**Background**

Builders of machine tools and packaging lines need a permanent magnet servo motor with a holding brake and a multiturn encoder. They buy on yearly contracts and expect any motor to replace its neighbour on existing machines, drives and cables. Some motors bolt to oil-filled gearboxes.

**Goals**

- 12 Nm continuous in still air at 40 °C, 44 Nm for a moment, and 4,500 rpm.
- Brake holds 22 Nm with its 24 V supply off.
- Absolute position over 4,096 turns.
- Cogging below 3% of continuous torque.
- 20,000 h bearing life at a mean 1,500 rpm, with 1,500 N across the middle of the shaft end.
- Encoder replaceable with the motor still on its machine.

**Constraints**

- Mounting with the spigot and bolt circle of IEC FF165, 130 j6 and 165 mm, and four 11 mm holes in a 140 mm square face. The M10 screws are driven from behind.
- Plain shaft end, 32 k6 by 58 mm.
- At most 340 mm behind the mounting face and 155 mm above the shaft axis. Motors stand side by side at 160 mm pitch.
- Mass up to 17.5 kg.
- The drive runs from 400 V mains, gives up to 46 A crest and reads a winding temperature sensor.
- Existing plugs: a 12-way bayonet power plug for a 49 mm collar, arriving from the drive end, and a 12-way M23 encoder plug.
- IP65.
- 3,000 motors a year, at a works cost up to 650 euros.

The maker is a medium-sized motor works with machining, presswork, winding, sheet cutting, painting and assembly. Regular suppliers offer castings, forgings, mouldings, profiles, rubber goods, heat treatment and catalogue parts.

---

**What the shaft and the drive ask for**

The side force acts 29 mm ahead of the mounting face. With bearing middles at 23.5 and 238.5 mm behind it, the front bearing carries 1,500 × 267.5 / 215 = 1,870 N and the rear one 370 N. The torque path must take 44 Nm.

At 4,500 rpm an eight-pole motor runs at 300 Hz. That suits 0.5 mm electrical sheet, and 24 slots give one slot per pole and phase.

**Torque within 340 mm**

Ferrite magnets have about a third of the remanence of neodymium. They would need roughly three times the 70 mm stack, and the extra 140 mm breaks the length limit. I use 24 neodymium arcs, 3.5 mm thick, on a 69 mm core. A 0.5 mm glass band leaves 0.5 mm of air to the 78 mm bore. At full speed each 13.9 g magnet pulls outward with 0.0139 × 471² × 0.0363 = 112 N, which loads the band to about 13 MPa.

Taking 0.78 T under the magnets, a pole carries 0.78 × 24.8 mm × 70 mm = 1.35 mWb. Four coils of 42 turns make 168 turns a phase. The torque constant is 1.5 × 4 × 168 × 0.00135 × 0.96 = 1.3 Nm per crest ampere, where 0.96 allows for the stepped magnets.

The same turns give 4.44 × 300 × 168 × 0.00135 × 0.96 × √3 = 502 V between lines at 4,500 rpm. That is more than an unboosted 400 V drive can supply. Cutting the coils to 33 turns would bring this to 395 V, but the estimated 46 A at peak torque would become 59 A, beyond the drive. I keep the torque, which leaves the speed short on such a drive. A DC link of 502 × √2 = 710 V would only balance the unloaded motor. Before release for 4,500 rpm, the drive must either exceed that by the loaded winding's voltage drop or weaken the field, which leaves less torque at speed; the drop and the weakening current are still to be worked out. The model doesn't yet include either the higher DC link or field weakening.

**Smooth running without skewed slots**

With 24 slots and eight poles, cogging repeats every 15 degrees. Three magnet rings stepped by 5 degrees cancel its main part. Skewing the stator would do the same, but would twist every slot and the notch that carries the brake leads. One rotor sheet with three keyways gives all three steps.

**A light body that still grips when hot**

The housing has about 5,000 mm² of section over 218 mm, or 2.9 kg in aluminium. In iron it would be 7.9 kg and the motor 20.5 kg, so iron fails the mass limit. A die cast aluminium body needs draft along 218 mm and a large tool. An extruded 6063-T6 section needs neither, and the cost aim settles it. Grooves widen the cooling surface, and hollow corners let the M10 screws in from behind.

The housing is heated to 180 °C and shrunk over the stack with 0.2 mm. Aluminium outgrows the steel by 0.0014 mm a kelvin, so 0.06 mm remains at 120 °C. Each MPa of contact pressure holds 0.15 × 27,500 mm² × 62.5 mm = 258 Nm. The 7.5 mm wall gives up to 69,000 × 0.06 / 125 × 7.5 / 62.5 = 4 MPa; 44 Nm needs 0.17 MPa, which the tolerances must leave.

**Bearings, and where the brake goes**

A light 6007 has the right bore, but its rating of about 16 kN gives (16/1.87)³ million turns, or 7,000 h at 1,500 rpm. A 6207 at about 25 kN gives 26,500 h. It locates the shaft. A 6205 floats at the rear against a wave spring, with an O-ring to stop its outer ring creeping.

The brake sits beside the front bearing. At the rear, 200 mm away, the difference in growth between shaft and housing would shift its gap by 0.0022 mm a kelvin. Over 80 K that is 0.18 mm of a 0.25 mm gap. The brake's pilot clamps the bearing's outer ring, and its body stands 0.5 mm clear of the flange hub so that the screws load the ring alone. A shim picked from gauge readings sets the gap.

**An encoder that comes off from behind**

A separate encoder with a coupling would take about 25 + 45 mm where a hollow-shaft unit takes 29 mm. The motor would then reach 348 mm. The hollow unit sits on a 1:10 taper, and a slotted 0.3 mm spring plate stops it turning while giving way to run-out. Such a taper locks itself and would need a puller, so the unit's shaft has an M5 jacking thread, wide enough for the M4 central screw to pass through. Its cover and lid come off with three long screws.

**Connections on top**

A box on the side would make the motor about 208 mm wide, against the 160 mm pitch. An upright receptacle on top would leave little height for its plug. The power receptacle therefore lies parallel to the shaft, facing the drive end, in a box whose joint slopes at 41.5 degrees. The open joint admits a screwdriver from above and the crimped contacts from behind.

Phase leads rise through a sleeved 14 mm opening behind the potting resin. Brake leads run through the stator notch to a blind-mate socket, whose plug has 0.8 mm of play all round. Earth has its own screw on a bare seat. Three encoder wire bundles run from a keyed plug to the M23 socket.

**How the pieces are made**

Each sheet type is needed 420,000 times a year, so both get progressive dies. The front flange is gravity die cast in A356. The rear shield, encoder lid and box are die cast in A380, with draft on their walls and stock on their fits. The star bridge and spring plate are laser cut, since 3,000 a year need no blanking die. The shaft is C45, turned and ground, with a hardened seal track. Bearings sit straight in the aluminium without steel bushes, which serves the cost aim. Brake, encoder, magnets, bearings, seals and receptacles are bought.

**Assembly and repair**

The stator is wound, shrunk into the housing from the rear and potted. The finished rotor receives its brake hub and rear bearing, then the flange with front bearing and brake. This drive end slides into the stator, and a 12 mm dowel clocks the flange before the brake plug meets its socket. Rear shield, encoder, cover and connector box follow.

To change an encoder, remove the lid, unplug it, take off the cover, undo the spring plate and the central screw, press the encoder off its taper with an M5 x 25 screw against the shaft's end, then align the new unit to the winding.

**Check against the brief**

- 12 Nm continuous: to be tested. It needs 12 / 1.3 = 9.2 A crest; with a tenth more for losses the winding carries 7.2 A effective, or 7.3 A/mm². Its heat, about 3 × 7.2² × 1.5 ohm = 230 W, has yet to be set against the cooling surface.
- 44 Nm peak within 46 A: to be tested, because saturation is estimated.
- 4,500 rpm: missed on an unboosted 400 V drive, which stops near 3,580 rpm unloaded. It needs field weakening, or a DC link that exceeds 710 V by the loaded winding's drop.
- 22 Nm holding: to be tested. The bought brake is rated for it, with no reserve, so its supplier must guarantee 22 Nm hot, or a larger brake is needed.
- 4,096 turns: met by the encoder.
- Cogging below 3%: to be tested.
- Bearing life: met for fatigue by calculation, 26,500 h against 20,000 h at the front, the worse bearing. Grease life when hot is still to be worked out.
- Encoder change in place: to be tested. Everything comes off from behind, but the jacking screw has yet to free a tightened taper.
- Mounting, shaft end and plugs: met in size, with a 130 mm spigot, 11 mm holes on 165 mm, a 32 × 58 mm end, a 49 mm collar and a 12-way M23 socket. M10 axes stand 11.3 mm from the hollow walls.
- Length 307 of 340 mm, height 138 of 155 mm, width 142.5 mm at 160 mm pitch: met.
- Mass: met, 15.6 of 17.5 kg.
- Winding sensor: fitted, a thermistor that trips at 155 °C; the buyer must confirm that the drives read it.
- IP65: to be tested. The shaft seal opens outward, toward a gearbox's oil.
- Works cost: not costed; quotes and hours must be summed against 650 euros. The extrusion, progressive dies and plain bearing seats serve it.

Weak spots: the front bearing's press fit of 0.02 mm is lost after about 25 K of warming, leaving the brake's clamp to hold the ring. Unless that clamp is shown to hold 1,870 N when hot, the seat needs a steel bush. Only 1.2 mm of metal remains between the housing's M6 holes and the cooling grooves, which must become shallower there. A damaged power receptacle is replaced together with the box base.

To the buyer: can your existing drives weaken the field of a permanent magnet motor, or hold a DC link above 710 V, and how far above? Which temperature sensor, encoder signals and pin layout do they expect?

design.py (build123d, millimetres) builds the pieces and their assembly, and ends with product, the parts list, where each made piece names the folder of its shop programs. Its other words: bodies: what moves as one, the first standing still; joins: how the copies of a body hold; joints: a tree, each at 0 in the pose drawn; loose: taken away before the rest moves; flexible: thin and springy; cables: drawn only; order: each copy with the way it comes from, and how far; show: about six seconds of the product at work; yearly: how many are made in a year; spec: the ratings, loads, sizes and flows of such a product; drives: what moves each axis; tools: tool points with their payload. Part 1 of 3:

FILE: design.py
"""Permanent magnet servo motor with a 140 mm flange, holding brake and multiturn encoder.

Round pieces are built about their own z axis, which lies along the shaft and points to the rear.
Sizes that end in _AT are distances behind the mounting face.
"""

from functools import cache
from math import cos, pi, radians, sin, tan

from build123d import *


# Fits and casting rules
PLAY, REGISTER_PLAY = 0.03, 0.1  # off the diameter of a ground seat, and of a turned register
STATOR_FIT = 0.2  # the housing goes on at 180 C; it outgrows the steel by 0.0014 a kelvin, and still grips with 0.06 at 120 C
SHRINK_FIT, HUB_FIT = 0.09, 0.06  # aluminium over the shaft: the balance plates, and the brake's hub
PRESS_FIT, SOCKET_FIT = 0.05, 0.08  # rotor sheets on the shaft, and the power receptacle in its neck
K_FIT, N_FIT = 0.01, 0.02  # middle of k5, k6 and m6, and of N7
LEAD_IN = 0.5
DIE_STOCK, GRAVITY_STOCK, BLEND = 0.7, 1, 1
PITCH = {2.5: 0.45, 3: 0.5, 4: 0.7, 6: 1, 12: 1.75}
CLEARANCE = {2.5: 2.9, 3: 3.4, 4: 4.5, 6: 6.6}
GROOVE = {2: (2.7, 1.55), 1.5: (2.1, 1.15)}  # width and depth for an O-ring's cord
GROOVE_FROM_TIP = 1.5

# Front flange, IEC 60072 FF165: spigot 130 j6, four holes of 11 on a circle of 165
FRAME, FLANGE_T, FLANGE_CORNER = 140, 18, 10
SPIGOT_D, SPIGOT_H = 130, 3.5
MOUNT_PCD, MOUNT_D = 165, 11
AUX_PCD, AUX_DEPTH, AUX_RELIEF_D, AUX_SINK_D = 131, 11, 14, 8
TIE_FAR, TIE_NEAR, TIE_LENGTH = 62.3, 35.5, 20
TIE_BORE_D, TIE_SEAT_AT, TIE_RELIEF_D = 13, 12, 21
RECESS_D, RECESS_FLOOR_D, RECESS_AT = 105, 100, 7.5
BOSS_D, BOSS_AT, BOSS_EDGE = 58, 5, 0.8
SEAL_D, SEAL_W = 52, 7
SEAL_STOP_D, BEARING_RELIEF_D = 48, 64
BRAKE_PCD, RECESS_HOLE_D = 79, 4.5
BRAKE_SCREW_LENGTH, BRAKE_THREAD = 16, 11
WEB_AT, RIM_D, HUB_D, HUB_AT, RIB_AT, FLANGE_RIB_T = 13, 111, 83, 33.5, 25, 5
REGISTER_H = 8
DOWEL_XY, DOWEL_D, DOWEL_LENGTH, DOWEL_CLEARANCE = (64.5, 20), 4, 8, 4.2
FLANGE_DOWEL_LENGTH = 12  # it clocks the flange before the brake's plug meets its socket
HOUSING_DOWEL, FLANGE_DOWEL, SHIELD_DOWEL = 5.5, 7.5, 3  # depths of their holes

# Housing
HOUSING_L = 218
HOLLOW_AT, HOLLOW_R = 47, 10
STRIP_W, FIN_PITCH, FIN_GAP, FIN_DEPTH, FINS = 56, 6.3, 4.3, 3.5, 3
EXTRUDED_D, FRONT_BORE_D, REAR_BORE_D, REAR_BORE_L = 122, 124, 126, 10
TIE_THREAD = 16
OPENING_AT, OPENING_D, SLEEVE_WALL, SLEEVE_L = 210, 14, 1, 7  # lead opening, behind the resin
BOX_SEAT_DEPTH, BOX_SEAT_PLAY = 0.3, 0.1  # milled seat of box and earth lug, kept free of paint
EARTH_AT, EARTH_Y, EARTH_THREAD, BOX_THREAD, TAP_ROOM = 195, 11, 5.8, 6.8, 1.1  # blind, so that no resin gets in

# Rear shield, encoder cover and its lid
SHIELD_AT = FLANGE_T + HOUSING_L
SHIELD_T, DRUM_D, DRUM_H = 6, 130, 18
SHIELD_RIM_D, SHIELD_WALL, SHIELD_RIB_T = 118, 4.5, 3
SHIELD_HUB_D, SHIELD_HUB_H, SHIELD_HOLE_D = 60, 7, 38
COVER_AT = SHIELD_AT + DRUM_H
COVER_D, COVER_L, COVER_PCD, COVER_RIB_D, COVER_RIBS, COVER_RIB_ANGLE = 71, 46, 80, 9, 3, 135
COVER_EXTRUDED_D, COVER_BORE_D, COVER_REGISTER_H, SHIELD_RING_D = 63, 65, 5, 50
COVER_SCREW_LENGTH, COVER_THREAD = 60, 12
LID_AT, LID_T = COVER_AT + COVER_L, 3.5
LID_RING_D = 58
PRY_ANGLE, PRY_R, PRY_W, PRY_H = 35, 33.3, 6, 1.2  # two notches for a blade under the lid's rim
PAD_ANGLE, PAD_R, PAD_Z = 67.5, 40, 26.5
PAD_W, PAD_HOLE_D, PAD_SCREWS = 27, 20, 19.8  # flange of an M23 socket

# Stator: 24 slots, eight poles, four coils of 42 turns to a phase
STATOR_D, STATOR_BORE_D, SHEET_T, SHEETS, STACK_AT = 125, 78, 0.5, 140, 100
STACK_L = SHEETS * SHEET_T
SLOTS, COIL_SPAN, TOOTH_W, SLOT_MOUTH_W = 24, 3, 5.2, 2.4
TIP_R, SHOULDER_R, WEDGE_R, SLOT_R, SLOT_CORNER = 40, 41, 41.5, 54.5, 1.5
SLOT_ANGLE = 360 / SLOTS
LINER_T, LINER_LAP, OVERHANG = 0.25, 4, 2
WIRE_R = WEDGE_R + 2 * LINER_T + 0.05
NOTCH_ANGLE, NOTCH_W, NOTCH_R, BRAKE_LEAD_D = 82.5, 5, 59.6, 1.6
BUNDLE_W, BUNDLE_R, HEAD_R, HEAD_OUTER_R, HEAD_H = 8.8, 50.3, 51, 58.6, 8.5
SEPARATOR_T, SEPARATOR_R, SKIRT_ARC = 0.3, 59.4, 34
TIER = HEAD_H + SEPARATOR_T
PHASES = {"U": (6, 2), "V": (8, 1), "W": (4, 0)}  # first slot, plane in the rear head
THERMISTOR_SLOT, THERMISTOR_R, THERMISTOR_D = 5, 46, 4
POTTING_FRONT_H, POTTING_REAR_H, POTTING_BORE_D = 30, 32, 78.6
TERMINAL_R, STAR_R, TERMINAL_D, TERMINAL_H = 43, 48.5, 2.5, 30.5
PHASE_LEAD_D, SPLICE_H, SPLICE_L, SPLICE_WALL = 2.8, 28.6, 7, 0.5
BRIDGE_W, BRIDGE_T, BRIDGE_H = 6, 1.5, 29.3

# Rotor: three rings of eight magnets, north and south outward in turn, stepped against cogging
CORE_D, CORE_SEAT_D, CORE_HOLE_D, CORE_HOLE_PCD = 69, 40, 7, 53
CORE_KEY_W, CORE_KEY_DEPTH, CORE_KEY_PLAY = 6, 3.5, 0.05
POLES, MAGNET_T, MAGNET_L, MAGNET_ARC, SKEW = 8, 3.5, 22.8, 36.5, 5  # the arc cancels the cogging that the steps leave
PACKS = [(47, -135 - SKEW), (46, 0), (47, 135 + SKEW)]  # sheets under each ring, and how far they are turned
NIB_W, NIB_H = 4.9, 1
BAND_T, BALANCE_T = 0.5, 6
MAGNET_D = CORE_D + 2 * MAGNET_T

# Bearings 6207 and 6205, with C3 clearance for their tight seats, and their circlips to DIN 471
FRONT_BEARING, FRONT_BEARING_AT = (35, 72, 17), 15
REAR_BEARING, REAR_BEARING_AT = (25, 52, 15), 231
FRONT_CLIP, REAR_CLIP = (33, 1.5), (23.9, 1.2)  # groove diameter, thickness
WAVE_H, WAVE_T, WAVE_D, WAVE_BORE_D, WAVES, WAVE_PRELOAD = 3.5, 0.5, 51.5, 44, 4, 0.2
POCKET_AT = REAR_BEARING_AT + REAR_BEARING[2] + WAVE_H
CREEP_RING_AT, CREEP_GROOVE_DEPTH = REAR_BEARING_AT + REAR_BEARING[2] / 2, 1.3  # an O-ring keeps the floating ring from creeping

# Permanent magnet brake, drawn released; it stands clear of the flange's hub, so that its screws clamp the bearing
BRAKE_D, BRAKE_L, BRAKE_BORE_D, BRAKE_PILOT_H = 90, 24, 50, 2
BRAKE_BACK_T, BRAKE_MAGNET_H, BYPASS_H, BYPASS_GAP = 6, 1, 4.5, 0.3
INNER_POLE_R, COIL_R, OUTER_POLE_R, POLE_H, BRAKE_HEAD_ROOM = 31, 35, 41, 1.5, 8
BRAKE_GAP, ARMATURE_T, MEMBRANE_T, BRAKE_HUB_T = 0.25, 5, 0.5, 4.75
# A shim of 0.2 to 0.8 lies on each side of the front bearing. The one behind sets the gap, and is picked from gauge readings
# of both halves of the brake before they are pressed together; the one in front then fills the room to the circlip
SHIM_AT, SHIM_D, SHIM_T = FRONT_BEARING_AT + FRONT_BEARING[2], 45, 0.5
FRONT_CLIP_AT = FRONT_BEARING_AT - SHIM_T - FRONT_CLIP[1]
BRAKE_AT, BRAKE_HUB_AT = SHIM_AT + BRAKE_PILOT_H, SHIM_AT + SHIM_T
ARMATURE_AT = BRAKE_AT + BRAKE_L + BRAKE_GAP
# Blind-mate plug of the brake, and its socket in the front winding head
MATE_R, MATE_W, MATE_H, MATE_WALL, MATE_AT, MATE_DEPTH, MATE_FUNNEL = 57, 11, 9, 1.5, 69.5, 5, 1
MATE_FLOAT = 0.8  # play all round the plug's nose; the socket's two pins float as far
MATE_PIN_D, MATE_PIN_PITCH, MATE_PIN_L, MATE_PIN_TIP = 1, 3, 5, 0.3
KEY_W, KEY_H, KEY_L, KEY_DEPTH, KEY_AT = 10, 8, 22, 5, 50

# Shaft: end 32 k6 x 58 to IEC 60072, centre hole M12 to DIN 332
SHAFT_END_D, SHAFT_END_L = 32, 58
CENTRE_THREAD, CENTRE_DEPTH = 12, 28
HUB_SEAT_D, COLLAR_D, BARREL_D, STUB_D = 36, 46, 33, 20
COLLAR_AT = ARMATURE_AT + ARMATURE_T + MEMBRANE_T + BRAKE_HUB_T
CORE_SEAT_AT, CORE_SEAT_END = STACK_AT - BALANCE_T, STACK_AT + STACK_L + BALANCE_T + 1
TAPER_AT, TAPER_D, TAPER_L, TAPER, TAPER_THREAD = 258, 12, 11, 0.1, 11

# Encoder and its spring plate
SPRING_PLATE_AT, SPRING_PLATE_T = COVER_AT + COVER_REGISTER_H, 0.3
SPRING_PLATE_W, SPRING_PLATE_BORE_D, EAR_W, EAR_PCD, EAR_THREAD, ENCODER_PCD = 36, 20, 7, 57, 6.5, 38
LEAF_W, LEAF_SLOT_W, SPOKE = 1, 2.5, 2
ENCODER_AT = SPRING_PLATE_AT + SPRING_PLATE_T
ENCODER_D, ENCODER_L, ENCODER_BOARD_H, ENCODER_SCREW_H, ENCODER_PLUG_R = 50, 29, 21, 13, 16
JACK_D = 5  # thread in the encoder's shaft: the M4 screw passes through it, and an M5 screw presses the encoder off its taper

# Connector box: x to the rear and z up, from the middle of its foot on the housing
BOX_AT, BOX_W, BOX_FRONT, BOX_REAR, BOX_BROW, BOX_TOP = 197, 50.4, -24, 24.5, -45.5, 66
NECK_Z, NECK_D, NECK_END = 43.3, 46, -63
JOINT_X, JOINT_Z, JOINT_ANGLE = -3, 29.2, 41.5
JOINT_FRONT, JOINT_REAR = -56, 37  # along the slope, from the lid screws
HOOD_FOOT, HOOD_TOP = (-49.6, 29, 36), (-14.6, 1, 33)  # front, rear, width
BOX_LID_T, HOOD_H, LID_BOSS_H, LID_SCREW_Y, FLUTE_D = 7, 35.3, 9, 21, 8
BOX_WALL, BOX_FLOOR, BOX_SCREWS, BOX_BOSS_Y = 3.5, 3.2, 15.5, 16.8
WINDOW, EARTH_WINDOW, FOOT, FOOT_CORNER = (-11, 19, 20.4), (-9.5, 5.5, 31.6), (-19.7, 20.7, 39.4), 4  # front, rear, width
HOOD_ROOM_FOOT, HOOD_ROOM_TOP, HOOD_WALL, HOOD_ROOM_CORNER = (-51, 31.5, 29.5), (-13.5, 0, 27), 3, 1.5
GASKET_T, GASKET_GAP, GASKET_PLAY = 1, 0.8, 0.3
LAND_L, LAND_Y, BOX_LID_STOCK = 8, 19.2, 1.2
LID_THREAD = 7.4
GASKET_PIN_XY, GASKET_PIN_D, GASKET_PIN_L, GASKET_PIN_DEPTH = (7, 22), 2, 6, 3.5
LID_PIN_HOLE_D, LID_PIN_HOLE_DEPTH = 2.2, 2.5

# Power receptacle with three bayonet ramps
COLLAR_OUTER_D, COLLAR_BORE_D, COLLAR_L, INSERT_D = 49, 41, 15, 37
RAMP_W, RAMP_DEPTH, RAMP_LEAD, RAMP_START, RAMP_ARC = 3.8, 1.7, 26.5, -5, 188
POWER_PIN_R, OUTER_PIN_XY, INNER_PIN_XY, POWER_CAVITY_D, SIGNAL_CAVITY_D = 13.3, 9.8, 4.1, 8.3, 5.7
SOCKET_SEAT_D, SOCKET_SEAT_L, SOCKET_PRESS_L, SOCKET_BORE_D, NECK_CORE_D = 40, 12, 5, 34, 35.8
TANG_W, TANG_R, TANG_END = 4.8, 18.5, 18
# Behind its O-ring, a wire ring on the spigot springs into a groove of the neck and locks the receptacle in
SOCKET_SEAL_AT, SNAP_AT, SNAP_WIRE, SNAP_ARC = 7, 9.8, 1.2, 335
SNAP_PLAY, NECK_GROOVE_W = 0.1, 1.5
# The contacts end 8 deep in the insert: 9.7 of creepage to the shell or the box
POWER_PIN_D, POWER_BARREL_D, SIGNAL_PIN_D, SIGNAL_BARREL_D = 3, 4, 1.6, 2.6
CONTACT_STOP, CONTACT_END, INSERT_END, BARB, BARB_END = -1.5, 16, 24, 0.3, 2
SIGNAL_SOCKET_D, SIGNAL_SOCKET_H, SIGNAL_FLANGE_T, SIGNAL_TAIL = 23, 23, 2.5, 4

# Plate, label and shipping cap
PLATE_AT, PLATE_L, PLATE_W, PLATE_T = 66.5, 75, 41, 2.5
LABEL_AT, LABEL_Y, LABEL_L, LABEL_W, LABEL_T = 68.5, 5.5, 50, 29, 0.2
CAP_TIP, CAP_MOUTH, CAP_D, CAP_MOUTH_D, CAP_WALL, CAP_CORNER, CAP_OFF = -62.5, 4, 35.4, 39.4, 2, 6.5, 90


def slope(angle):
    return tan(radians(angle))


def polar(radius, angle):
    return radius * cos(radians(angle)), radius * sin(radians(angle))


def circle_of(diameter, count, start=0):
    return [polar(diameter / 2, start + k * 360 / count) for k in range(count)]


def turned(points, angle):
    """The corners, turned about the origin."""
    c, s = polar(1, angle)
    return [(x * c - y * s, x * s + y * c, *rest) for x, y, *rest in points]


def fourfold(eighth):
    """A square-symmetric outline from its corners between 0 and 45 degrees."""
    quarter = eighth + [(y, x, *rest) for x, y, *rest in reversed(eighth) if x != y]
    return [corner for k in range(4) for corner in turned(quarter, 90 * k)]


TIE_HOLES = fourfold([(TIE_FAR, TIE_NEAR)])
MOUNT_HOLES = circle_of(MOUNT_PCD, 4, 45)
AUX_HOLES = circle_of(AUX_PCD, 4, 45)
BRAKE_HOLES = circle_of(BRAKE_PCD, 3, 90)
COVER_HOLES = circle_of(COVER_PCD, COVER_RIBS, COVER_RIB_ANGLE)
EAR_HOLES = circle_of(EAR_PCD, 2)
ENCODER_HOLES = circle_of(ENCODER_PCD, 2, 90)
PAD_HOLES = fourfold([(PAD_SCREWS / 2, PAD_SCREWS / 2)])
BOX_HOLES = fourfold([(BOX_SCREWS, BOX_SCREWS)])
LID_HOLES = [(0, -LID_SCREW_Y), (0, LID_SCREW_Y)]
GASKET_PINS = [(GASKET_PIN_XY[0], side * GASKET_PIN_XY[1]) for side in (-1, 1)]
POWER_PINS = circle_of(2 * POWER_PIN_R, 4)
SIGNAL_PINS = fourfold([(INNER_PIN_XY, INNER_PIN_XY)])
PAD = Plane((*polar(PAD_R, PAD_ANGLE), PAD_Z), x_dir=(0, 0, 1), z_dir=(*polar(1, PAD_ANGLE), 0))
JOINT = Plane((JOINT_X, 0, JOINT_Z), x_dir=(cos(radians(JOINT_ANGLE)), 0, -sin(radians(JOINT_ANGLE))),
              z_dir=(sin(radians(JOINT_ANGLE)), 0, cos(radians(JOINT_ANGLE))))
NECK = Plane((NECK_END, 0, NECK_Z), x_dir=(0, 1, 0), z_dir=(1, 0, 0))
BELOW, ABOVE = (Align.CENTER, Align.CENTER, Align.MAX), (Align.CENTER, Align.CENTER, Align.MIN)


def outline(points, plane=Plane.XY):
    """A sketch through corners (x, y), or (x, y, radius) where they are rounded."""
    with BuildSketch(plane) as sketch:
        with BuildLine():
            Polyline(*[p[:2] for p in points], close=True)
        make_face()
        for radius in sorted({p[2] for p in points if len(p) > 2}):
            corners = [Vector(p[:2]) for p in points if p[2:] == (radius,)]
            fillet([v for v in sketch.vertices() if any((Vector(v) - c).length < 1e-6 for c in corners)], radius)
    return sketch.sketch


def section(points):
    """A half section through corners (radius, z), to revolve."""
    return outline(points, Plane.XZ)


def ring_section(inner_d, outer_d, start, end):
    return section([(inner_d / 2, start), (outer_d / 2, start), (outer_d / 2, end), (inner_d / 2, end)])


def oblong(front, rear, width, radius=0):
    """Corners of a rectangle that lies evenly about the x axis."""
    return [(x, y, radius) if radius else (x, y)
            for x, y in ((front, -width / 2), (rear, -width / 2), (rear, width / 2), (front, width / 2))]


def drill_depth(size, thread):
    return thread + 2 * PITCH[size]


def tapped_holes(plane, spots, size, thread):
    """Blind tapped holes in the face whose outward normal is the plane's z."""
    with Locations(plane), Locations(*spots):
        Cylinder(size / 2, thread, align=BELOW, mode=Mode.SUBTRACT)
        Cylinder((size - PITCH[size]) / 2, drill_depth(size, thread), align=BELOW, mode=Mode.SUBTRACT)


def holes(plane, spots, diameter, depth):
    """Plain holes in the face whose outward normal is the plane's z."""
    with Locations(plane), Locations(*spots):
        Cylinder(diameter / 2, depth, align=BELOW, mode=Mode.SUBTRACT)


def front_face(z):
    """The plane of a face that looks to the front; a spot (x, y) on it lies at (x, -y)."""
    return Plane((0, 0, z), x_dir=(1, 0, 0), z_dir=(0, 0, -1))


def flipped(spots):
    return [(x, -y) for x, y in spots]


def groove_span(root, tip, cord):
    """Where the O-ring groove of a register begins and ends, seen from the root."""
    way = 1 if tip > root else -1
    return tip - way * (GROOVE_FROM_TIP + GROOVE[cord][0]), tip - way * GROOVE_FROM_TIP


def register(bore_d, root, tip, cord):
    """Corners (radius, z) of a register with its O-ring groove and lead-in, from root to tip."""
    r, floor = (bore_d - REGISTER_PLAY) / 2, bore_d / 2 - GROOVE[cord][1]
    near, far = groove_span(root, tip, cord)
    way = 1 if tip > root else -1
    return [(r, root), (r, near), (floor, near), (floor, far), (r, far), (r, tip - way * LEAD_IN), (r - LEAD_IN, tip)]


# Front flange

FLANGE_FRONT_FACE = [(SPIGOT_D / 2, 0), (SPIGOT_D / 2, LEAD_IN - SPIGOT_H), (SPIGOT_D / 2 - LEAD_IN, -SPIGOT_H)]
BOSS_RIM = [(BOSS_D / 2 + 0.5, BOSS_AT + BOSS_EDGE + 0.3), (BOSS_D / 2 + 0.2 - BOSS_EDGE, BOSS_AT)]
SEAL_SEAT = [(SEAL_D / 2 + LEAD_IN, BOSS_AT), (SEAL_D / 2, BOSS_AT + LEAD_IN), (SEAL_D / 2, BOSS_AT + SEAL_W)]
FRONT_SEAT_R = (FRONT_BEARING[1] - N_FIT) / 2
FRONT_BEARING_SEAT = [
    (FRONT_SEAT_R + LEAD_IN, HUB_AT), (FRONT_SEAT_R, HUB_AT - LEAD_IN), (FRONT_SEAT_R, FRONT_BEARING_AT),
    (BEARING_RELIEF_D / 2, FRONT_BEARING_AT), (BEARING_RELIEF_D / 2, FRONT_BEARING_AT - 1), (SEAL_STOP_D / 2, FRONT_BEARING_AT - 1)]
FLANGE_REGISTER_AT = FLANGE_T + REGISTER_H


@cache
def flange_casting():
    """The flange as it leaves the die, which parts at the plate's rear face."""
    s, draft = GRAVITY_STOCK, slope(2)
    with BuildPart() as casting:
        with BuildSketch(Plane.XY.offset(FLANGE_T + s)):
            RectangleRounded(FRAME, FRAME, FLANGE_CORNER)
        extrude(amount=-FLANGE_T - 2 * s, taper=1)
        # Spigot, and the register on the back
        revolve(section([(0, -SPIGOT_H - s), (SPIGOT_D / 2 + s, -SPIGOT_H - s), (SPIGOT_D / 2 + s + SPIGOT_H * draft, -s),
                         (FRONT_BORE_D / 2 + s + REGISTER_H * draft, FLANGE_T + s),
                         (FRONT_BORE_D / 2 + s, FLANGE_REGISTER_AT + s), (0, FLANGE_REGISTER_AT + s)]), Axis.Z)
        # Dished recess round the seal boss
        revolve(section([(0, -SPIGOT_H - s), (RECESS_D / 2 + 0.2, -SPIGOT_H - s), (RECESS_FLOOR_D / 2, RECESS_AT, 3),
                         (BOSS_D / 2 + 0.5, RECESS_AT, 1.5), (BOSS_D / 2, BOSS_AT - s), (0, BOSS_AT - s)]),
                Axis.Z, mode=Mode.SUBTRACT)
        # Hollow back with the bearing hub
        rise = HUB_AT + s - WEB_AT
        revolve(ring_section(0, HUB_D + 2, FLANGE_REGISTER_AT, HUB_AT + s), Axis.Z)
        revolve(section([(HUB_D / 2 + rise * draft, WEB_AT, 2), (RIM_D / 2 - rise * draft, WEB_AT, 3),
                         (RIM_D / 2, HUB_AT + s), (HUB_D / 2, HUB_AT + s)]), Axis.Z, mode=Mode.SUBTRACT)
        # Six ribs, and three bosses for the brake's screws
        with BuildSketch(Plane.XY.offset(RIB_AT)):
            with PolarLocations((RIM_D + HUB_D) / 4, 6, 30):
                Rectangle((RIM_D - HUB_D) / 2 + 2, FLANGE_RIB_T)
        extrude(amount=WEB_AT - RIB_AT - 1, taper=-2)
        with BuildSketch(Plane.XY.offset(HUB_AT + s)):
            with Locations(*BRAKE_HOLES):
                Circle(4.5)
        extrude(amount=-rise - 1, taper=-2)
        # Cored bore
        seal_r, stop_r, seat_r = SEAL_D / 2 - s, SEAL_STOP_D / 2 - s, FRONT_BEARING[1] / 2 - s
        revolve(section([(0, BOSS_AT - s), (seal_r, BOSS_AT - s), (seal_r - SEAL_W * draft, BOSS_AT + SEAL_W - s),
                         (stop_r - 0.2, BOSS_AT + SEAL_W - s), (stop_r, FRONT_BEARING_AT + s),
                         (seat_r - rise * draft, FRONT_BEARING_AT + s), (seat_r, HUB_AT + s), (0, HUB_AT + s)]),
                Axis.Z, mode=Mode.SUBTRACT)
    return casting.part


def make_front_flange():
    s = 2 * GRAVITY_STOCK
    with BuildPart() as flange:
        add(flange_casting())
        # Mounting face and spigot
        revolve(section([(FRAME, -SPIGOT_H - s), (FRAME, 0), *FLANGE_FRONT_FACE, (0, -SPIGOT_H), (0, -SPIGOT_H - s)]),
                Axis.Z, mode=Mode.SUBTRACT)
        # Rear face and register
        revolve(section([(FRAME, HUB_AT), (FRAME, FLANGE_T), *register(FRONT_BORE_D, FLANGE_T, FLANGE_REGISTER_AT, 2),
                         (RIM_D / 2 - 2, FLANGE_REGISTER_AT), (RIM_D / 2 - 2, HUB_AT)]), Axis.Z, mode=Mode.SUBTRACT)
        # Chamfered boss, seal seat and bearing seat
        revolve(section([(0, BOSS_AT - s), (BOSS_RIM[0][0], BOSS_AT - s), *BOSS_RIM, *SEAL_SEAT,
                         (SEAL_STOP_D / 2, BOSS_AT + SEAL_W), *FRONT_BEARING_SEAT[::-1],
                         (RIM_D / 2, HUB_AT), (RIM_D / 2, HUB_AT + s), (0, HUB_AT + s)]), Axis.Z, mode=Mode.SUBTRACT)
        # Mounting holes, screw holes, four countersunk auxiliary threads, and their reliefs in the spigot
        holes(front_face(0), MOUNT_HOLES, MOUNT_D, FLANGE_T)
        holes(front_face(0), TIE_HOLES, CLEARANCE[6], FLANGE_T)
        holes(front_face(0), TIE_HOLES, TIE_BORE_D, TIE_SEAT_AT)
        holes(Plane.XY, TIE_HOLES, TIE_RELIEF_D, SPIGOT_H)
        holes(Plane.XY, AUX_HOLES, AUX_RELIEF_D, SPIGOT_H)
        tapped_holes(front_face(0), AUX_HOLES, 6, AUX_DEPTH)
        with Locations(*AUX_HOLES):
            Cone(AUX_SINK_D / 2, 0, AUX_SINK_D / 2, align=ABOVE, mode=Mode.SUBTRACT)
        # Three small holes in the recess and the brake's threads behind them; both are blind
        holes(front_face(RECESS_AT), flipped(BRAKE_HOLES), RECESS_HOLE_D, WEB_AT - RECESS_AT)
        tapped_holes(Plane.XY.offset(HUB_AT), BRAKE_HOLES, 4, BRAKE_THREAD)
        holes(Plane.XY.offset(FLANGE_T), [DOWEL_XY], DOWEL_CLEARANCE, FLANGE_DOWEL)
    return flange.part


# Housing

def housing_outline():
    """The extruded section: three grooves on each side of a flat strip, and a hollow at each corner."""
    top, floor = FRAME / 2, FRAME / 2 - FIN_DEPTH
    eighth = []
    for k in range(FINS):
        near = STRIP_W / 2 + k * FIN_PITCH
        eighth += [(top, near, 0.5), (floor, near, 1), (floor, near + FIN_GAP, 1), (top, near + FIN_GAP, 0.5)]
    return fourfold(eighth + [(top, HOLLOW_AT, 1), (HOLLOW_AT, HOLLOW_AT, HOLLOW_R)])


HOUSING_BORE = [
    (REAR_BORE_D / 2 + 0.4, HOUSING_L), (REAR_BORE_D / 2, HOUSING_L - 1), (REAR_BORE_D / 2, HOUSING_L - REAR_BORE_L),
    (STATOR_D / 2, HOUSING_L - REAR_BORE_L - 2), (STATOR_D / 2, STACK_AT - FLANGE_T), (FRONT_BORE_D / 2, STACK_AT - FLANGE_T),
    (FRONT_BORE_D / 2, 1), (FRONT_BORE_D / 2 + 0.4, 0)]
HOUSING_TOP = Plane((0, FRAME / 2, BOX_AT - FLANGE_T), x_dir=(0, 0, 1), z_dir=(0, 1, 0))
BOX_SEAT = HOUSING_TOP.offset(-BOX_SEAT_DEPTH)
BOX_THREADS = [(BOX_HOLES, BOX_THREAD), ([(EARTH_AT - BOX_AT, EARTH_Y)], EARTH_THREAD)]


def foot_outline(grown=0):
    """Corners of the box's foot."""
    return oblong(FOOT[0] - grown, FOOT[1] + grown, FOOT[2] + 2 * grown, FOOT_CORNER + grown)


def make_housing():
    with BuildPart() as housing:
        extrude(outline(housing_outline()), HOUSING_L, dir=(0, 0, 1))
        revolve(section([(0, HOUSING_L), *HOUSING_BORE, (0, 0)]), Axis.Z, mode=Mode.SUBTRACT)
        # Screws and dowels of both shields
        tapped_holes(front_face(0), TIE_HOLES, 6, TIE_THREAD)
        tapped_holes(Plane.XY.offset(HOUSING_L), TIE_HOLES, 6, TIE_THREAD)
        holes(front_face(0), flipped([DOWEL_XY]), DOWEL_D, HOUSING_DOWEL)
        holes(Plane.XY.offset(HOUSING_L), [DOWEL_XY], DOWEL_D, HOUSING_DOWEL)
        # Bare seat, lead opening, and the blind threads for box and earth
        extrude(outline(foot_outline(BOX_SEAT_PLAY), BOX_SEAT), BOX_SEAT_DEPTH, dir=(0, 1, 0), mode=Mode.SUBTRACT)
        holes(BOX_SEAT, [(OPENING_AT - BOX_AT, 0)], OPENING_D, 12)
        for spots, thread in BOX_THREADS:
            holes(BOX_SEAT, spots, 4, thread)
            holes(BOX_SEAT, spots, 4 - PITCH[4], thread + TAP_ROOM)
    return housing.part


# Rear shield

SHIELD_OUTLINE = fourfold([(FRAME / 2, HOLLOW_AT, 2), (HOLLOW_AT, HOLLOW_AT, HOLLOW_R)])
SHIELD_POCKET = [
    (REAR_BEARING[1] / 2 + LEAD_IN, -SHIELD_HUB_H), (REAR_BEARING[1] / 2, LEAD_IN - SHIELD_HUB_H),
    (REAR_BEARING[1] / 2, POCKET_AT - SHIELD_AT)]
CREEP_GROOVE = [CREEP_RING_AT - SHIELD_AT + side * GROOVE[1.5][0] / 2 for side in (-1, 1)]
SHIELD_RING_H = DRUM_H + COVER_REGISTER_H
SHIELD_SEAT_D = COVER_PCD + COVER_RIB_D + 3


@cache
def shield_casting():
    """The shield as it leaves the die, which parts at the plate's front face."""
    s, draft, web = DIE_STOCK, slope(2), DRUM_H - SHIELD_WALL
    with BuildPart() as casting:
        extrude(outline(SHIELD_OUTLINE, Plane.XY.offset(-s)), SHIELD_T + s, dir=(0, 0, 1), taper=2)
        fillet(casting.edges().group_by(Axis.Z)[-1], BLEND)
        # Drum, with the cover's seat and register on its back and the housing's register in front
        revolve(section([(0, -REGISTER_H - s), (REAR_BORE_D / 2 + s, -REGISTER_H - s), (REAR_BORE_D / 2 + s + REGISTER_H * draft, -s),
                         (DRUM_D / 2 + 0.2, SHIELD_T), (DRUM_D / 2 - 0.2, DRUM_H, 1), (SHIELD_SEAT_D / 2, DRUM_H),
                         (SHIELD_SEAT_D / 2 - s, DRUM_H + s), (COVER_BORE_D / 2 + s + 0.2, DRUM_H + s),
                         (COVER_BORE_D / 2 + s, SHIELD_RING_H + s), (0, SHIELD_RING_H + s)]), Axis.Z)
        # Hollow front round the bearing hub
        deep = web + REGISTER_H + s
        revolve(section([(0, -REGISTER_H - s), (SHIELD_RIM_D / 2, -REGISTER_H - s), (SHIELD_RIM_D / 2 - deep * draft, web, 2),
                         (SHIELD_HUB_D / 2 + deep * draft, web, 2), (SHIELD_HUB_D / 2, -SHIELD_HUB_H - s),
                         (0, -SHIELD_HUB_H - s)]), Axis.Z, mode=Mode.SUBTRACT)
        # Six ribs, and three bosses for the cover's screws
        with BuildSketch(Plane.XY.offset(SHIELD_T - 2)):
            with PolarLocations((SHIELD_RIM_D + SHIELD_HUB_D) / 4, 2 * COVER_RIBS, COVER_RIB_ANGLE):
                Rectangle((SHIELD_RIM_D - SHIELD_HUB_D) / 2 + 1, SHIELD_RIB_T)
        extrude(amount=web - SHIELD_T + 3, taper=-2)
        with BuildSketch(Plane.XY.offset(1)):
            with Locations(*COVER_HOLES):
                Circle(4)
        extrude(amount=web, taper=-2)
        # Cored bearing pocket, shaft hole and room for the spring plate
        seat_r, floor = REAR_BEARING[1] / 2 - s, POCKET_AT - SHIELD_AT - s
        revolve(section([(0, -SHIELD_HUB_H - s), (seat_r, -SHIELD_HUB_H - s), (seat_r - 0.6, floor), (SHIELD_HOLE_D / 2, floor),
                         (SHIELD_HOLE_D / 2 + 0.4, DRUM_H - 1), (SHIELD_RING_D / 2 - 0.5, DRUM_H - 1, 1),
                         (SHIELD_RING_D / 2, SHIELD_RING_H + s), (0, SHIELD_RING_H + s)]), Axis.Z, mode=Mode.SUBTRACT)
    return casting.part


def make_rear_shield():
    s = 2 * DIE_STOCK
    with BuildPart() as shield:
        add(shield_casting())
        # Joint face, register, hub and bearing pocket
        revolve(section([(FRAME, -REGISTER_H - s), (FRAME, 0), *register(REAR_BORE_D, 0, -REGISTER_H, 2),
                         (SHIELD_RIM_D / 2 - 2, -REGISTER_H), (SHIELD_RIM_D / 2 - 2, -SHIELD_HUB_H), *SHIELD_POCKET,
                         (0, POCKET_AT - SHIELD_AT), (0, -REGISTER_H - s)]), Axis.Z, mode=Mode.SUBTRACT)
        revolve(ring_section(0, REAR_BEARING[1] + 2 * CREEP_GROOVE_DEPTH, *CREEP_GROOVE), Axis.Z, mode=Mode.SUBTRACT)
        # Seat and register of the cover
        revolve(section([(SHIELD_SEAT_D / 2, SHIELD_RING_H + s), (SHIELD_SEAT_D / 2, DRUM_H),
                         *register(COVER_BORE_D, DRUM_H, SHIELD_RING_H, 1.5), (0, SHIELD_RING_H), (0, SHIELD_RING_H + s)]),
                Axis.Z, mode=Mode.SUBTRACT)
        holes(Plane.XY.offset(SHIELD_T), TIE_HOLES, CLEARANCE[6], SHIELD_T)
        holes(front_face(0), flipped([DOWEL_XY]), DOWEL_CLEARANCE, SHIELD_DOWEL)
        tapped_holes(Plane.XY.offset(DRUM_H), COVER_HOLES, 4, COVER_THREAD)
        tapped_holes(Plane.XY.offset(SHIELD_RING_H), EAR_HOLES, 3, EAR_THREAD)
    return shield.part


# Encoder cover and lid

def ribbed_outline(z=0):
    """The outline of cover and lid, with three screw ribs."""
    with BuildSketch(Plane.XY.offset(z)) as sketch:
        Circle(COVER_D / 2)
        with PolarLocations(COVER_PCD / 2 - 4, COVER_RIBS, COVER_RIB_ANGLE):
            SlotCenterToCenter(8, COVER_RIB_D)
        fillet([v for v in sketch.vertices() if abs(Vector(v).length - COVER_D / 2) < 1e-4 and abs(v.Y) > 1], 2)
    return sketch.sketch


def cover_outline():
    """The extruded section: the ribs, and a pad for the encoder's receptacle."""
    with BuildSketch() as sketch:
        add(ribbed_outline())
        add(outline(turned(oblong(COVER_D / 2 - 8, PAD_R, PAD_W, 1.5), PAD_ANGLE)))
    return sketch.sketch


COVER_BORE = [(COVER_BORE_D / 2 + 0.4, COVER_L), (COVER_BORE_D / 2, COVER_L - 1), (COVER_BORE_D / 2, 1), (COVER_BORE_D / 2 + 0.4, 0)]
PAD_THREAD = 6.3


def make_encoder_cover():
    with BuildPart() as cover:
        extrude(cover_outline(), COVER_L, dir=(0, 0, 1))
        revolve(section([(0, COVER_L), *COVER_BORE, (0, 0)]), Axis.Z, mode=Mode.SUBTRACT)
        holes(Plane.XY.offset(COVER_L), COVER_HOLES, CLEARANCE[4], COVER_L)
        # Holes of the pad
        holes(PAD, [(0, 0)], PAD_HOLE_D, 14)
        tapped_holes(PAD, PAD_HOLES, 2.5, PAD_THREAD)
    return cover.part


def pry_notches():
    with BuildPart() as notches:
        with BuildSketch(Plane.XY.offset(-DIE_STOCK)):
            with PolarLocations(PRY_R + 2, 2, PRY_ANGLE):
                RectangleRounded(4, PRY_W, 1)
        extrude(amount=DIE_STOCK + PRY_H, taper=3)
    return notches.part


@cache
def encoder_lid_casting():
    """The lid as it leaves the die, which parts at its joint face."""
    s, tip = DIE_STOCK, -COVER_REGISTER_H - DIE_STOCK
    with BuildPart() as casting:
        extrude(ribbed_outline(-s), LID_T + s, taper=3)
        add(pry_notches(), mode=Mode.SUBTRACT)
        revolve(section([(LID_RING_D / 2, tip), (COVER_BORE_D / 2 + s, tip), (COVER_BORE_D / 2 + s + 0.2, -s),
                         (LID_RING_D / 2 - 0.4, -s)]), Axis.Z)
    return casting.part


def make_encoder_lid():
    tip = -COVER_REGISTER_H
    with BuildPart() as lid:
        add(encoder_lid_casting())
        revolve(section([(COVER_PCD, tip - 1), (COVER_PCD, 0), *register(COVER_BORE_D, 0, tip, 1.5), (0, tip), (0, tip - 1)]),
                Axis.Z, mode=Mode.SUBTRACT)
        holes(Plane.XY.offset(LID_T), COVER_HOLES, CLEARANCE[4], LID_T)
    return lid.part


# Connector box

def joint_z(x, raised=0):
    """Height of the slanted joint face, or of a plane that is raised off it."""
    return JOINT_Z - (x - JOINT_X) * slope(JOINT_ANGLE) + raised / cos(radians(JOINT_ANGLE))


def end_view(half):
    """A sketch across the box from the corners (y, z) of one side."""
    return outline(half + [(-y, z) for y, z in reversed(half)], Plane.YZ)


@cache
def box_room():
    """The inside of the base, as the upper half of the die forms it."""
    floor, sky, draft = GASKET_GAP + BOX_FLOOR, BOX_TOP + 10, slope(1.5)
    front, brow, rear = BOX_FRONT + BOX_WALL, BOX_BROW + BOX_WALL + 0.5, BOX_REAR - BOX_WALL - 0.7
    chin = NECK_Z + BOX_WALL / cos(radians(JOINT_ANGLE))
    half = BOX_W / 2 - BOX_WALL - 1.5
    with BuildPart() as room:
        extrude(outline([(front + 0.5, floor, 0.8), (rear, floor, 0.8), (rear + (sky - floor) * draft, sky), (brow - 0.8, sky),
                         (brow, chin - (brow - BOX_BROW) * slope(JOINT_ANGLE), 2),
                         (front - 0.1, chin - (front - BOX_BROW) * slope(JOINT_ANGLE), 3)], Plane.XZ), BOX_W, both=True)
        extrude(end_view([(half, floor), (half + (sky - floor) * draft, sky)]), 2 * BOX_W, both=True, mode=Mode.INTERSECT)
        # Bosses for the lid's screws
        with BuildSketch(Plane.XY.offset(floor)):
            with Locations(*[(JOINT_X - 1, side * (BOX_BOSS_Y + 4)) for side in (-1, 1)]):
                RectangleRounded(15, 8.8, 2.5)
        extrude(amount=joint_z(JOINT_X - 9) - floor + 3, taper=1, mode=Mode.SUBTRACT)
        # Window in the floor for the leads and the earth lug
        for window in (WINDOW, EARTH_WINDOW):
            extrude(outline(oblong(*window, 3), Plane.XY.offset(floor)), floor + DIE_STOCK, dir=(0, 0, -1), taper=3)
    return room.part


@cache
def neck_core():
    """The cored bore of the neck, as the slide forms it, with a keyway below for the receptacle's tang."""
    s, step, core_r = DIE_STOCK, SOCKET_SEAT_L - DIE_STOCK, NECK_CORE_D / 2
    length = BOX_FRONT + BOX_WALL + 1 - NECK_END
    corners = [(0, -s), (SOCKET_SEAT_D / 2 - 0.5, -s), (SOCKET_SEAT_D / 2 - 0.8, step), (core_r, step),
               (core_r - (length - step) * slope(1.4), length), (0, length)]
    with BuildPart() as core:
        revolve(NECK.location * section(corners), Axis(NECK.origin, NECK.z_dir))
        keyway = turned(oblong(core_r - 3, TANG_R + 0.4, TANG_W + 0.6), 270)
        extrude(outline(keyway, NECK.offset(step)), TANG_END + 1 - step, dir=NECK.z_dir, taper=1.4)
    return core.part


@cache
def box_base_casting():
    """The base as it leaves the die, which parts on the neck's axis and then along the joint."""
    s, draft = DIE_STOCK, slope(0.9)
    foot = -s
    top_x = JOINT_X - (BOX_TOP - joint_z(JOINT_X, s)) / slope(JOINT_ANGLE)
    with BuildPart() as casting:
        extrude(outline([(BOX_FRONT + 0.5, foot), (BOX_REAR - 0.2, foot), (BOX_REAR, joint_z(BOX_REAR, s)), (top_x, BOX_TOP),
                         (BOX_BROW + 0.5, BOX_TOP), (BOX_BROW, NECK_Z),
                         (BOX_FRONT, NECK_Z - (BOX_FRONT - BOX_BROW) * slope(JOINT_ANGLE), 1)], Plane.XZ), BOX_W, both=True)
        extrude(end_view([(BOX_W / 2 - (NECK_Z - foot) * draft, foot), (BOX_W / 2, NECK_Z),
                          (BOX_W / 2 - (BOX_TOP - NECK_Z) * slope(1.1), BOX_TOP)]), 2 * BOX_W, both=True, mode=Mode.INTERSECT)
        # Blends down the four upright corners
        rising = [edge for edge in casting.edges() if abs(edge.tangent_at().Z) > 0.1]
        fillet([edge for edge in rising if edge.center().Z < joint_z(edge.center().X)], BLEND)
        with BuildSketch(NECK.offset(-s)):
            Circle(NECK_D / 2 - 0.4)
        extrude(amount=BOX_FRONT - NECK_END + 2)
        with Locations(JOINT.offset(s)):
            Box(4 * BOX_W, 2 * BOX_W, BOX_W, align=ABOVE, mode=Mode.SUBTRACT)
        add(box_room(), mode=Mode.SUBTRACT)
        add(neck_core(), mode=Mode.SUBTRACT)
    return casting.part


NECK_BORE = [(SOCKET_SEAT_D / 2 + LEAD_IN, 0), (SOCKET_SEAT_D / 2, LEAD_IN), (SOCKET_SEAT_D / 2, SOCKET_SEAT_L)]
NECK_GROOVE_D, NECK_GROOVE_END = SOCKET_SEAT_D + SNAP_WIRE, SNAP_AT + SNAP_WIRE / 2 + SNAP_PLAY


def make_box_base():
    with BuildPart() as base:
        add(box_base_casting())
        # The foot stands in the housing's bare seat, and the rebate round it sets the gasket's squeeze
        with Locations((0, 0, GASKET_GAP)):
            Box(2 * BOX_W, 2 * BOX_W, 2, align=BELOW, mode=Mode.SUBTRACT)
        extrude(outline(foot_outline(), Plane.XY.offset(-BOX_SEAT_DEPTH)), BOX_SEAT_DEPTH + GASKET_GAP, dir=(0, 0, 1))
        add(box_room(), mode=Mode.SUBTRACT)
        # Joint face
        with Locations(JOINT):
            Box(4 * BOX_W, 2 * BOX_W, 2, align=ABOVE, mode=Mode.SUBTRACT)
        # Seat of the receptacle, and the groove for its snap ring
        revolve(NECK.location * section([(0, -2), (NECK_D, -2), (NECK_D, 0), *NECK_BORE, (0, NECK_BORE[-1][1])]),
                Axis(NECK.origin, NECK.z_dir), mode=Mode.SUBTRACT)
        holes(NECK.offset(NECK_GROOVE_END), [(0, 0)], NECK_GROOVE_D, NECK_GROOVE_W)
        holes(Plane.XY.offset(GASKET_GAP + BOX_FLOOR), BOX_HOLES, CLEARANCE[4], 2 * BOX_FLOOR)
        tapped_holes(JOINT, LID_HOLES, 4, LID_THREAD)
        holes(JOINT, GASKET_PINS, GASKET_PIN_D, GASKET_PIN_DEPTH)
    return base.part


def hood(foot, top, start, end, radius):
    """A ridged block between two rectangles (front, rear, width), with rounded edges."""
    with BuildPart() as block:
        extrude(outline([(foot[0], start), (foot[1], start), (top[1], end), (top[0], end)], Plane.XZ), BOX_W, both=True)
        extrude(end_view([(foot[2] / 2, start), (top[2] / 2, end)]), 2 * BOX_W, both=True, mode=Mode.INTERSECT)
        fillet([edge for edge in block.edges() if edge.center().Z > start + 1], radius)
    return block.part


@cache
def box_lid_casting():
    """The lid as it leaves the die, which parts at its joint face."""
    s, half, land = BOX_LID_STOCK, BOX_W / 2 - 0.2, 1
    rise = BOX_LID_T - land
    with BuildPart() as casting:
        # Flange: its ends are level and upright on the motor
        extrude(outline([(JOINT_FRONT - 0.1, -s), (JOINT_REAR + 0.1, -s), (JOINT_REAR, land),
                         (JOINT_REAR - rise * slope(JOINT_ANGLE), BOX_LID_T), (HOOD_FOOT[0], BOX_LID_T), (JOINT_FRONT, land)],
                        Plane.XZ), BOX_W, both=True)
        extrude(end_view([(half + 0.1, -s), (half - 0.2, BOX_LID_T)]), 2 * BOX_W, both=True, mode=Mode.INTERSECT)
        # Hood
        add(hood(HOOD_FOOT, HOOD_TOP, BOX_LID_T, HOOD_H, 1))
        # A flute and a raised seat for each screw
        with BuildSketch(Plane.XY.offset(LID_BOSS_H)):
            with Locations(*LID_HOLES):
                Circle(FLUTE_D / 2)
        extrude(amount=HOOD_H, taper=-1.5, mode=Mode.SUBTRACT)
        with BuildSketch(Plane.XY.offset(BOX_LID_T)):
            with Locations(*[(0, side * (half - 4.7)) for side in (-1, 1)]):
                RectangleRounded(FLUTE_D + 1.5, 9, 1)
        extrude(amount=LID_BOSS_H - BOX_LID_T, taper=3)
        # Cored screw holes, and room for the leads
        with Locations((0, 0, -s)), Locations(*LID_HOLES):
            Cone(CLEARANCE[4] / 2 - 0.5, CLEARANCE[4] / 2 - 0.25, LID_BOSS_H + s, align=ABOVE, mode=Mode.SUBTRACT)
        add(hood(HOOD_ROOM_FOOT, HOOD_ROOM_TOP, -s, HOOD_H - HOOD_WALL, HOOD_ROOM_CORNER), mode=Mode.SUBTRACT)
    return casting.part


def make_box_lid():
    with BuildPart() as lid:
        add(box_lid_casting())
        with Locations((0, 0, -GASKET_GAP)):
            Box(4 * BOX_W, 2 * BOX_W, 2, align=BELOW, mode=Mode.SUBTRACT)
        # A land at each screw bears on the base and sets the gasket's squeeze
        with BuildSketch():
            Rectangle(4 * BOX_W, 2 * BOX_W)
            Rectangle(LAND_L, 2 * BOX_W, mode=Mode.SUBTRACT)
            Rectangle(2 * LAND_L, 2 * LAND_Y)
        extrude(amount=-GASKET_GAP, mode=Mode.SUBTRACT)
        holes(Plane.XY.offset(LID_BOSS_H), LID_HOLES, CLEARANCE[4], LID_BOSS_H + GASKET_GAP)
        holes(front_face(0), GASKET_PINS, LID_PIN_HOLE_D, LID_PIN_HOLE_DEPTH)
    return lid.part


BASE_GASKET = oblong(BOX_FRONT + 0.5, BOX_REAR - 0.3, BOX_W - 1.6, 1)
BASE_GASKET_WINDOW = foot_outline(GASKET_PLAY)


def make_base_gasket():
    with BuildPart() as gasket:
        extrude(outline(BASE_GASKET), GASKET_T, dir=(0, 0, 1))
        extrude(outline(BASE_GASKET_WINDOW), GASKET_T, dir=(0, 0, 1), mode=Mode.SUBTRACT)
    return gasket.part


def both_sides(side):
    return [(x, -y, *rest) for x, y, *rest in side] + side[::-1]

def lid_gasket_outlines():
    """Outside and inside of the lid's gasket, which passes inboard of the two screws."""
    edge, inner, notch, floor = BOX_W / 2 - 0.6, BOX_W / 2 - 4.7, LAND_L / 2 + GASKET_PLAY, LID_SCREW_Y - CLEARANCE[4] / 2
    outside = [(JOINT_FRONT + 0.7, edge, 1), (-notch, edge), (-notch, floor, 1), (notch, floor, 1), (notch, edge), (JOINT_REAR - 0.5, edge, 1)]
    inside = [(HOOD_ROOM_FOOT[0], inner, 2), (-10, inner, 2), (-6.5, BOX_BOSS_Y, 2), (6.5, BOX_BOSS_Y, 2), (10, inner, 2),
              (HOOD_ROOM_FOOT[1], inner, 2)]
    return both_sides(outside), both_sides(inside)


def make_lid_gasket():
    outside, inside = lid_gasket_outlines()
    with BuildPart() as gasket:
        extrude(outline(outside), GASKET_T, dir=(0, 0, 1))
        extrude(outline(inside), GASKET_T, dir=(0, 0, 1), mode=Mode.SUBTRACT)
        holes(Plane.XY.offset(GASKET_T), GASKET_PINS, GASKET_PIN_D, GASKET_T)
    return gasket.part


# Stator

def slot_half(radius, inset=0):
    """Half the width of a slot between parallel teeth."""
    return (radius * sin(pi / SLOTS) - TOOTH_W / 2 - inset) / cos(pi / SLOTS)


def slot_body(inset, start=WEDGE_R):
    """Corners of the part of a slot that lies behind the wedge."""
    end = SLOT_R - inset
    return both_sides([(start, slot_half(start, inset)), (end, slot_half(end, inset), SLOT_CORNER - inset)])


SLOT = both_sides([(STATOR_BORE_D / 2 - 1, SLOT_MOUTH_W / 2), (TIP_R, SLOT_MOUTH_W / 2), (SHOULDER_R, slot_half(SHOULDER_R)),
                   (SLOT_R, slot_half(SLOT_R), SLOT_CORNER)])
WEDGE = both_sides([(TIP_R, SLOT_MOUTH_W / 2), (SHOULDER_R, slot_half(SHOULDER_R)), (WEDGE_R, slot_half(WEDGE_R))])
NOTCH = turned(both_sides([(NOTCH_R, NOTCH_W / 2, 1), (STATOR_D / 2 + 1.5, NOTCH_W / 2)]), NOTCH_ANGLE)
BRAKE_LEADS = turned([(NOTCH_R + 1.1, side * 1) for side in (-1, 1)], NOTCH_ANGLE)


def make_stator_sheet():
    with BuildPart() as sheet:
        with BuildSketch():
            Circle((STATOR_D + STATOR_FIT) / 2)
            Circle(STATOR_BORE_D / 2, mode=Mode.SUBTRACT)
            with PolarLocations(0, SLOTS):
                add(outline(SLOT), mode=Mode.SUBTRACT)
            add(outline(NOTCH), mode=Mode.SUBTRACT)  # way for the brake's leads
        extrude(amount=SHEET_T)
    return sheet.part


def make_slot_liner():
    """Its two edges are folded over the wire, one upon the other, behind the wedge."""
    with BuildPart() as liner:
        with BuildSketch():
            add(outline(slot_body(0)))
            add(outline(slot_body(LINER_T)), mode=Mode.SUBTRACT)
            for near, side in ((WEDGE_R, 1), (WIRE_R - LINER_T, -1)):
                root, tip = side * slot_half(near, LINER_T / 2), -side * LINER_LAP / 2
                add(outline([(near, tip), (near + LINER_T, tip), (near + LINER_T, root), (near, root)][::side]))
        extrude(amount=STACK_L + 2 * OVERHANG)
    return liner.part


def make_slot_wedge():
    with BuildPart() as wedge:
        extrude(outline(WEDGE), STACK_L + 2 * OVERHANG, dir=(0, 0, 1))
    return wedge.part


def tier_end(tier):
    """How far a plane of the winding head reaches beyond the core."""
    return OVERHANG + 0.5 + tier * TIER + HEAD_H


def arc_of(inner_r, outer_r, start, end, angle, arc):
    """A piece of a ring, from that angle on."""
    return revolve(Rot(0, 0, angle) * ring_section(2 * inner_r, 2 * outer_r, start, end), Axis.Z, arc)


def coil_angles(phase):
    """Where each of the four coils begins."""
    return [(PHASES[phase][0] - COIL_SPAN - 2 * COIL_SPAN * k) * SLOT_ANGLE for k in range(POLES // 2)]


@cache
def phase_winding(phase):
    """Four coils in series, from the line terminal round to the star terminal. Each phase crosses over in a plane of its own."""
    (first, tier), coils = PHASES[phase], coil_angles(phase)
    span, sides = COIL_SPAN * SLOT_ANGLE, dict(count=POLES, start_angle=first * SLOT_ANGLE)
    front, rear = -tier_end(2 - tier), STACK_L + tier_end(tier)
    with BuildPart() as winding:
        with BuildSketch(Plane.XY.offset(-OVERHANG)):
            with PolarLocations(0, **sides):
                add(outline(slot_body(LINER_T, WIRE_R)))
        extrude(amount=STACK_L + 2 * OVERHANG)
        for start, end, head in ((-OVERHANG, front, front), (STACK_L + OVERHANG, rear, rear - HEAD_H)):
            with BuildSketch(Plane.XY.offset(start)):
                with PolarLocations((WEDGE_R + BUNDLE_R) / 2, **sides):
                    RectangleRounded(BUNDLE_R - WEDGE_R, BUNDLE_W, 2)
            extrude(amount=end - start)
            with BuildSketch(Plane.XY.offset(head)):
                with PolarLocations((WEDGE_R + HEAD_OUTER_R - 0.3) / 2, **sides):
                    RectangleRounded(HEAD_OUTER_R - 0.3 - WEDGE_R, BUNDLE_W, 2)
            extrude(amount=HEAD_H)
            for angle in coils:
                arc_of(HEAD_R, HEAD_OUTER_R, head, head + HEAD_H, angle, span)
        # Links from coil to coil, the line terminal and the star terminal
        for angle in coils[:-1]:
            arc_of(HEAD_OUTER_R - 4, HEAD_OUTER_R - 2, rear - 3, rear - 1, angle - span, span)
        for radius, slot, height in ((TERMINAL_R, first, TERMINAL_H), (STAR_R, first + COIL_SPAN, BRIDGE_H + BRIDGE_T + 0.2)):
            with Locations((*polar(radius, slot * SLOT_ANGLE), rear)):
                Cylinder(TERMINAL_D / 2, STACK_L + height - rear, align=ABOVE)
    return winding.part


def make_phase_u_winding():
    return phase_winding("U")


def make_phase_v_winding():
    return phase_winding("V")


def make_phase_w_winding():
    return phase_winding("W")


@cache
def make_phase_separator():
    """A ring of paper over one phase's head, with a skirt down the inside of each coil."""
    with BuildPart() as separator:
        revolve(ring_section(2 * (HEAD_R - SEPARATOR_T), 2 * SEPARATOR_R, 0, SEPARATOR_T), Axis.Z)
        for k in range(POLES // 2):
            arc_of(HEAD_R - SEPARATOR_T, HEAD_R, -HEAD_H, 0, 720 / POLES * k - SKIRT_ARC / 2, SKIRT_ARC)
    return separator.part


def separator_place(phase, z):
    """On that phase's head, z from the front of the core."""
    return Pos(0, 0, z) * Rot(0, 0, coil_angles(phase)[0] + COIL_SPAN * SLOT_ANGLE / 2) * Rot(180 * (z < 0), 0, 0)


# One lies between every two phases, and the last one under the star bridge
FRONT_SEPARATORS = [separator_place(phase, -tier_end(2 - tier)) for phase, (_, tier) in PHASES.items() if tier > 0]
REAR_SEPARATORS = [separator_place(phase, STACK_L + tier_end(tier)) for phase, (_, tier) in PHASES.items()]
TERMINALS = {phase: polar(TERMINAL_R, first * SLOT_ANGLE) for phase, (first, _) in PHASES.items()}
SPLICE_D = PHASE_LEAD_D + 2 * SPLICE_WALL


def make_splice_sleeve():
    """It is shrunk over the brazed joint of line terminal and lead, which the resin then holds."""
    with BuildPart() as sleeve:
        revolve(ring_section(TERMINAL_D, SPLICE_D, 0, SPLICE_L), Axis.Z)
        holes(Plane.XY.offset(SPLICE_L), [(0, 0)], PHASE_LEAD_D, SPLICE_H + SPLICE_L - TERMINAL_H)
    return sleeve.part


STAR_ANGLES = sorted((first + COIL_SPAN) * SLOT_ANGLE for first, _ in PHASES.values())
STAR_HOLES, STAR_HOLE_D = [polar(STAR_R, angle) for angle in STAR_ANGLES], TERMINAL_D + 0.1


def bridge_sketch(z=0):
    with BuildSketch(Plane.XY.offset(z)) as sketch:
        with BuildLine(mode=Mode.PRIVATE) as middle:
            CenterArc((0, 0), STAR_R, STAR_ANGLES[0], STAR_ANGLES[-1] - STAR_ANGLES[0])
        SlotArc(middle.edge(), BRIDGE_W)
    return sketch.sketch


def make_star_bridge():
    with BuildPart() as bridge:
        extrude(bridge_sketch(), BRIDGE_T, dir=(0, 0, 1))
        holes(Plane.XY.offset(BRIDGE_T), STAR_HOLES, STAR_HOLE_D, BRIDGE_T)
    return bridge.part


THERMISTOR_XY, THERMISTOR_H = polar(THERMISTOR_R, THERMISTOR_SLOT * SLOT_ANGLE), tier_end(PHASES["V"][1])


def make_thermistor():
    with BuildPart() as thermistor:
        Cylinder(THERMISTOR_D / 2, POTTING_REAR_H - THERMISTOR_H, align=ABOVE)
    return thermistor.part


def potting(outer_d, start, end, separators):
    """Resin round a winding head and the brake's leads. It is poured in a vacuum from the rear, and also fills the slots"""
    with BuildPart() as resin:
        revolve(ring_section(POTTING_BORE_D, outer_d, start, end), Axis.Z)
        holes(Plane.XY.offset(end), BRAKE_LEADS, BRAKE_LEAD_D + 0.1, end - start)
        with BuildSketch(Plane.XY.offset(-OVERHANG)):
            with PolarLocations(0, SLOTS):
                add(outline(WEDGE))
                add(outline(slot_body(0)))
        extrude(amount=STACK_L + 2 * OVERHANG, mode=Mode.SUBTRACT)
        for phase in PHASES:
            add(phase_winding(phase), mode=Mode.SUBTRACT)
        for place in separators:
            add(place * make_phase_separator(), mode=Mode.SUBTRACT)
    return resin.part


MATE_END = STACK_AT - tier_end(1) - SEPARATOR_T
MATE_PINS = turned([(MATE_R, side * MATE_PIN_PITCH / 2) for side in (-1, 1)], NOTCH_ANGLE)


def mate_outline(inset=0, z=0):
    """Section of the brake's socket, or of what lies in it; one corner is cut off, as a key."""
    near, far, half = MATE_R - MATE_H / 2 + inset, MATE_R + MATE_H / 2 - inset, MATE_W / 2 - inset
    key = 2.5 - 0.6 * inset
    return outline(turned([(near + key, -half), (far, -half), (far, half), (near, half), (near, key - half)], NOTCH_ANGLE), Plane.XY.offset(z))


def make_front_potting():
    with BuildPart() as resin:
        add(potting(FRONT_BORE_D, -POTTING_FRONT_H, 0, FRONT_SEPARATORS))
        extrude(mate_outline(z=MATE_AT - STACK_AT), MATE_END - MATE_AT, dir=(0, 0, 1), mode=Mode.SUBTRACT)
    return resin.part


def make_rear_potting():
    top = Plane.XY.offset(STACK_L + POTTING_REAR_H)
    with BuildPart() as resin:
        add(potting(STATOR_D, STACK_L, STACK_L + POTTING_REAR_H, REAR_SEPARATORS))
        extrude(bridge_sketch(STACK_L + BRIDGE_H), BRIDGE_T, dir=(0, 0, 1), mode=Mode.SUBTRACT)
        holes(top, [THERMISTOR_XY], THERMISTOR_D, POTTING_REAR_H - THERMISTOR_H)
        holes(top, list(TERMINALS.values()), SPLICE_D, POTTING_REAR_H - SPLICE_H)
    return resin.part
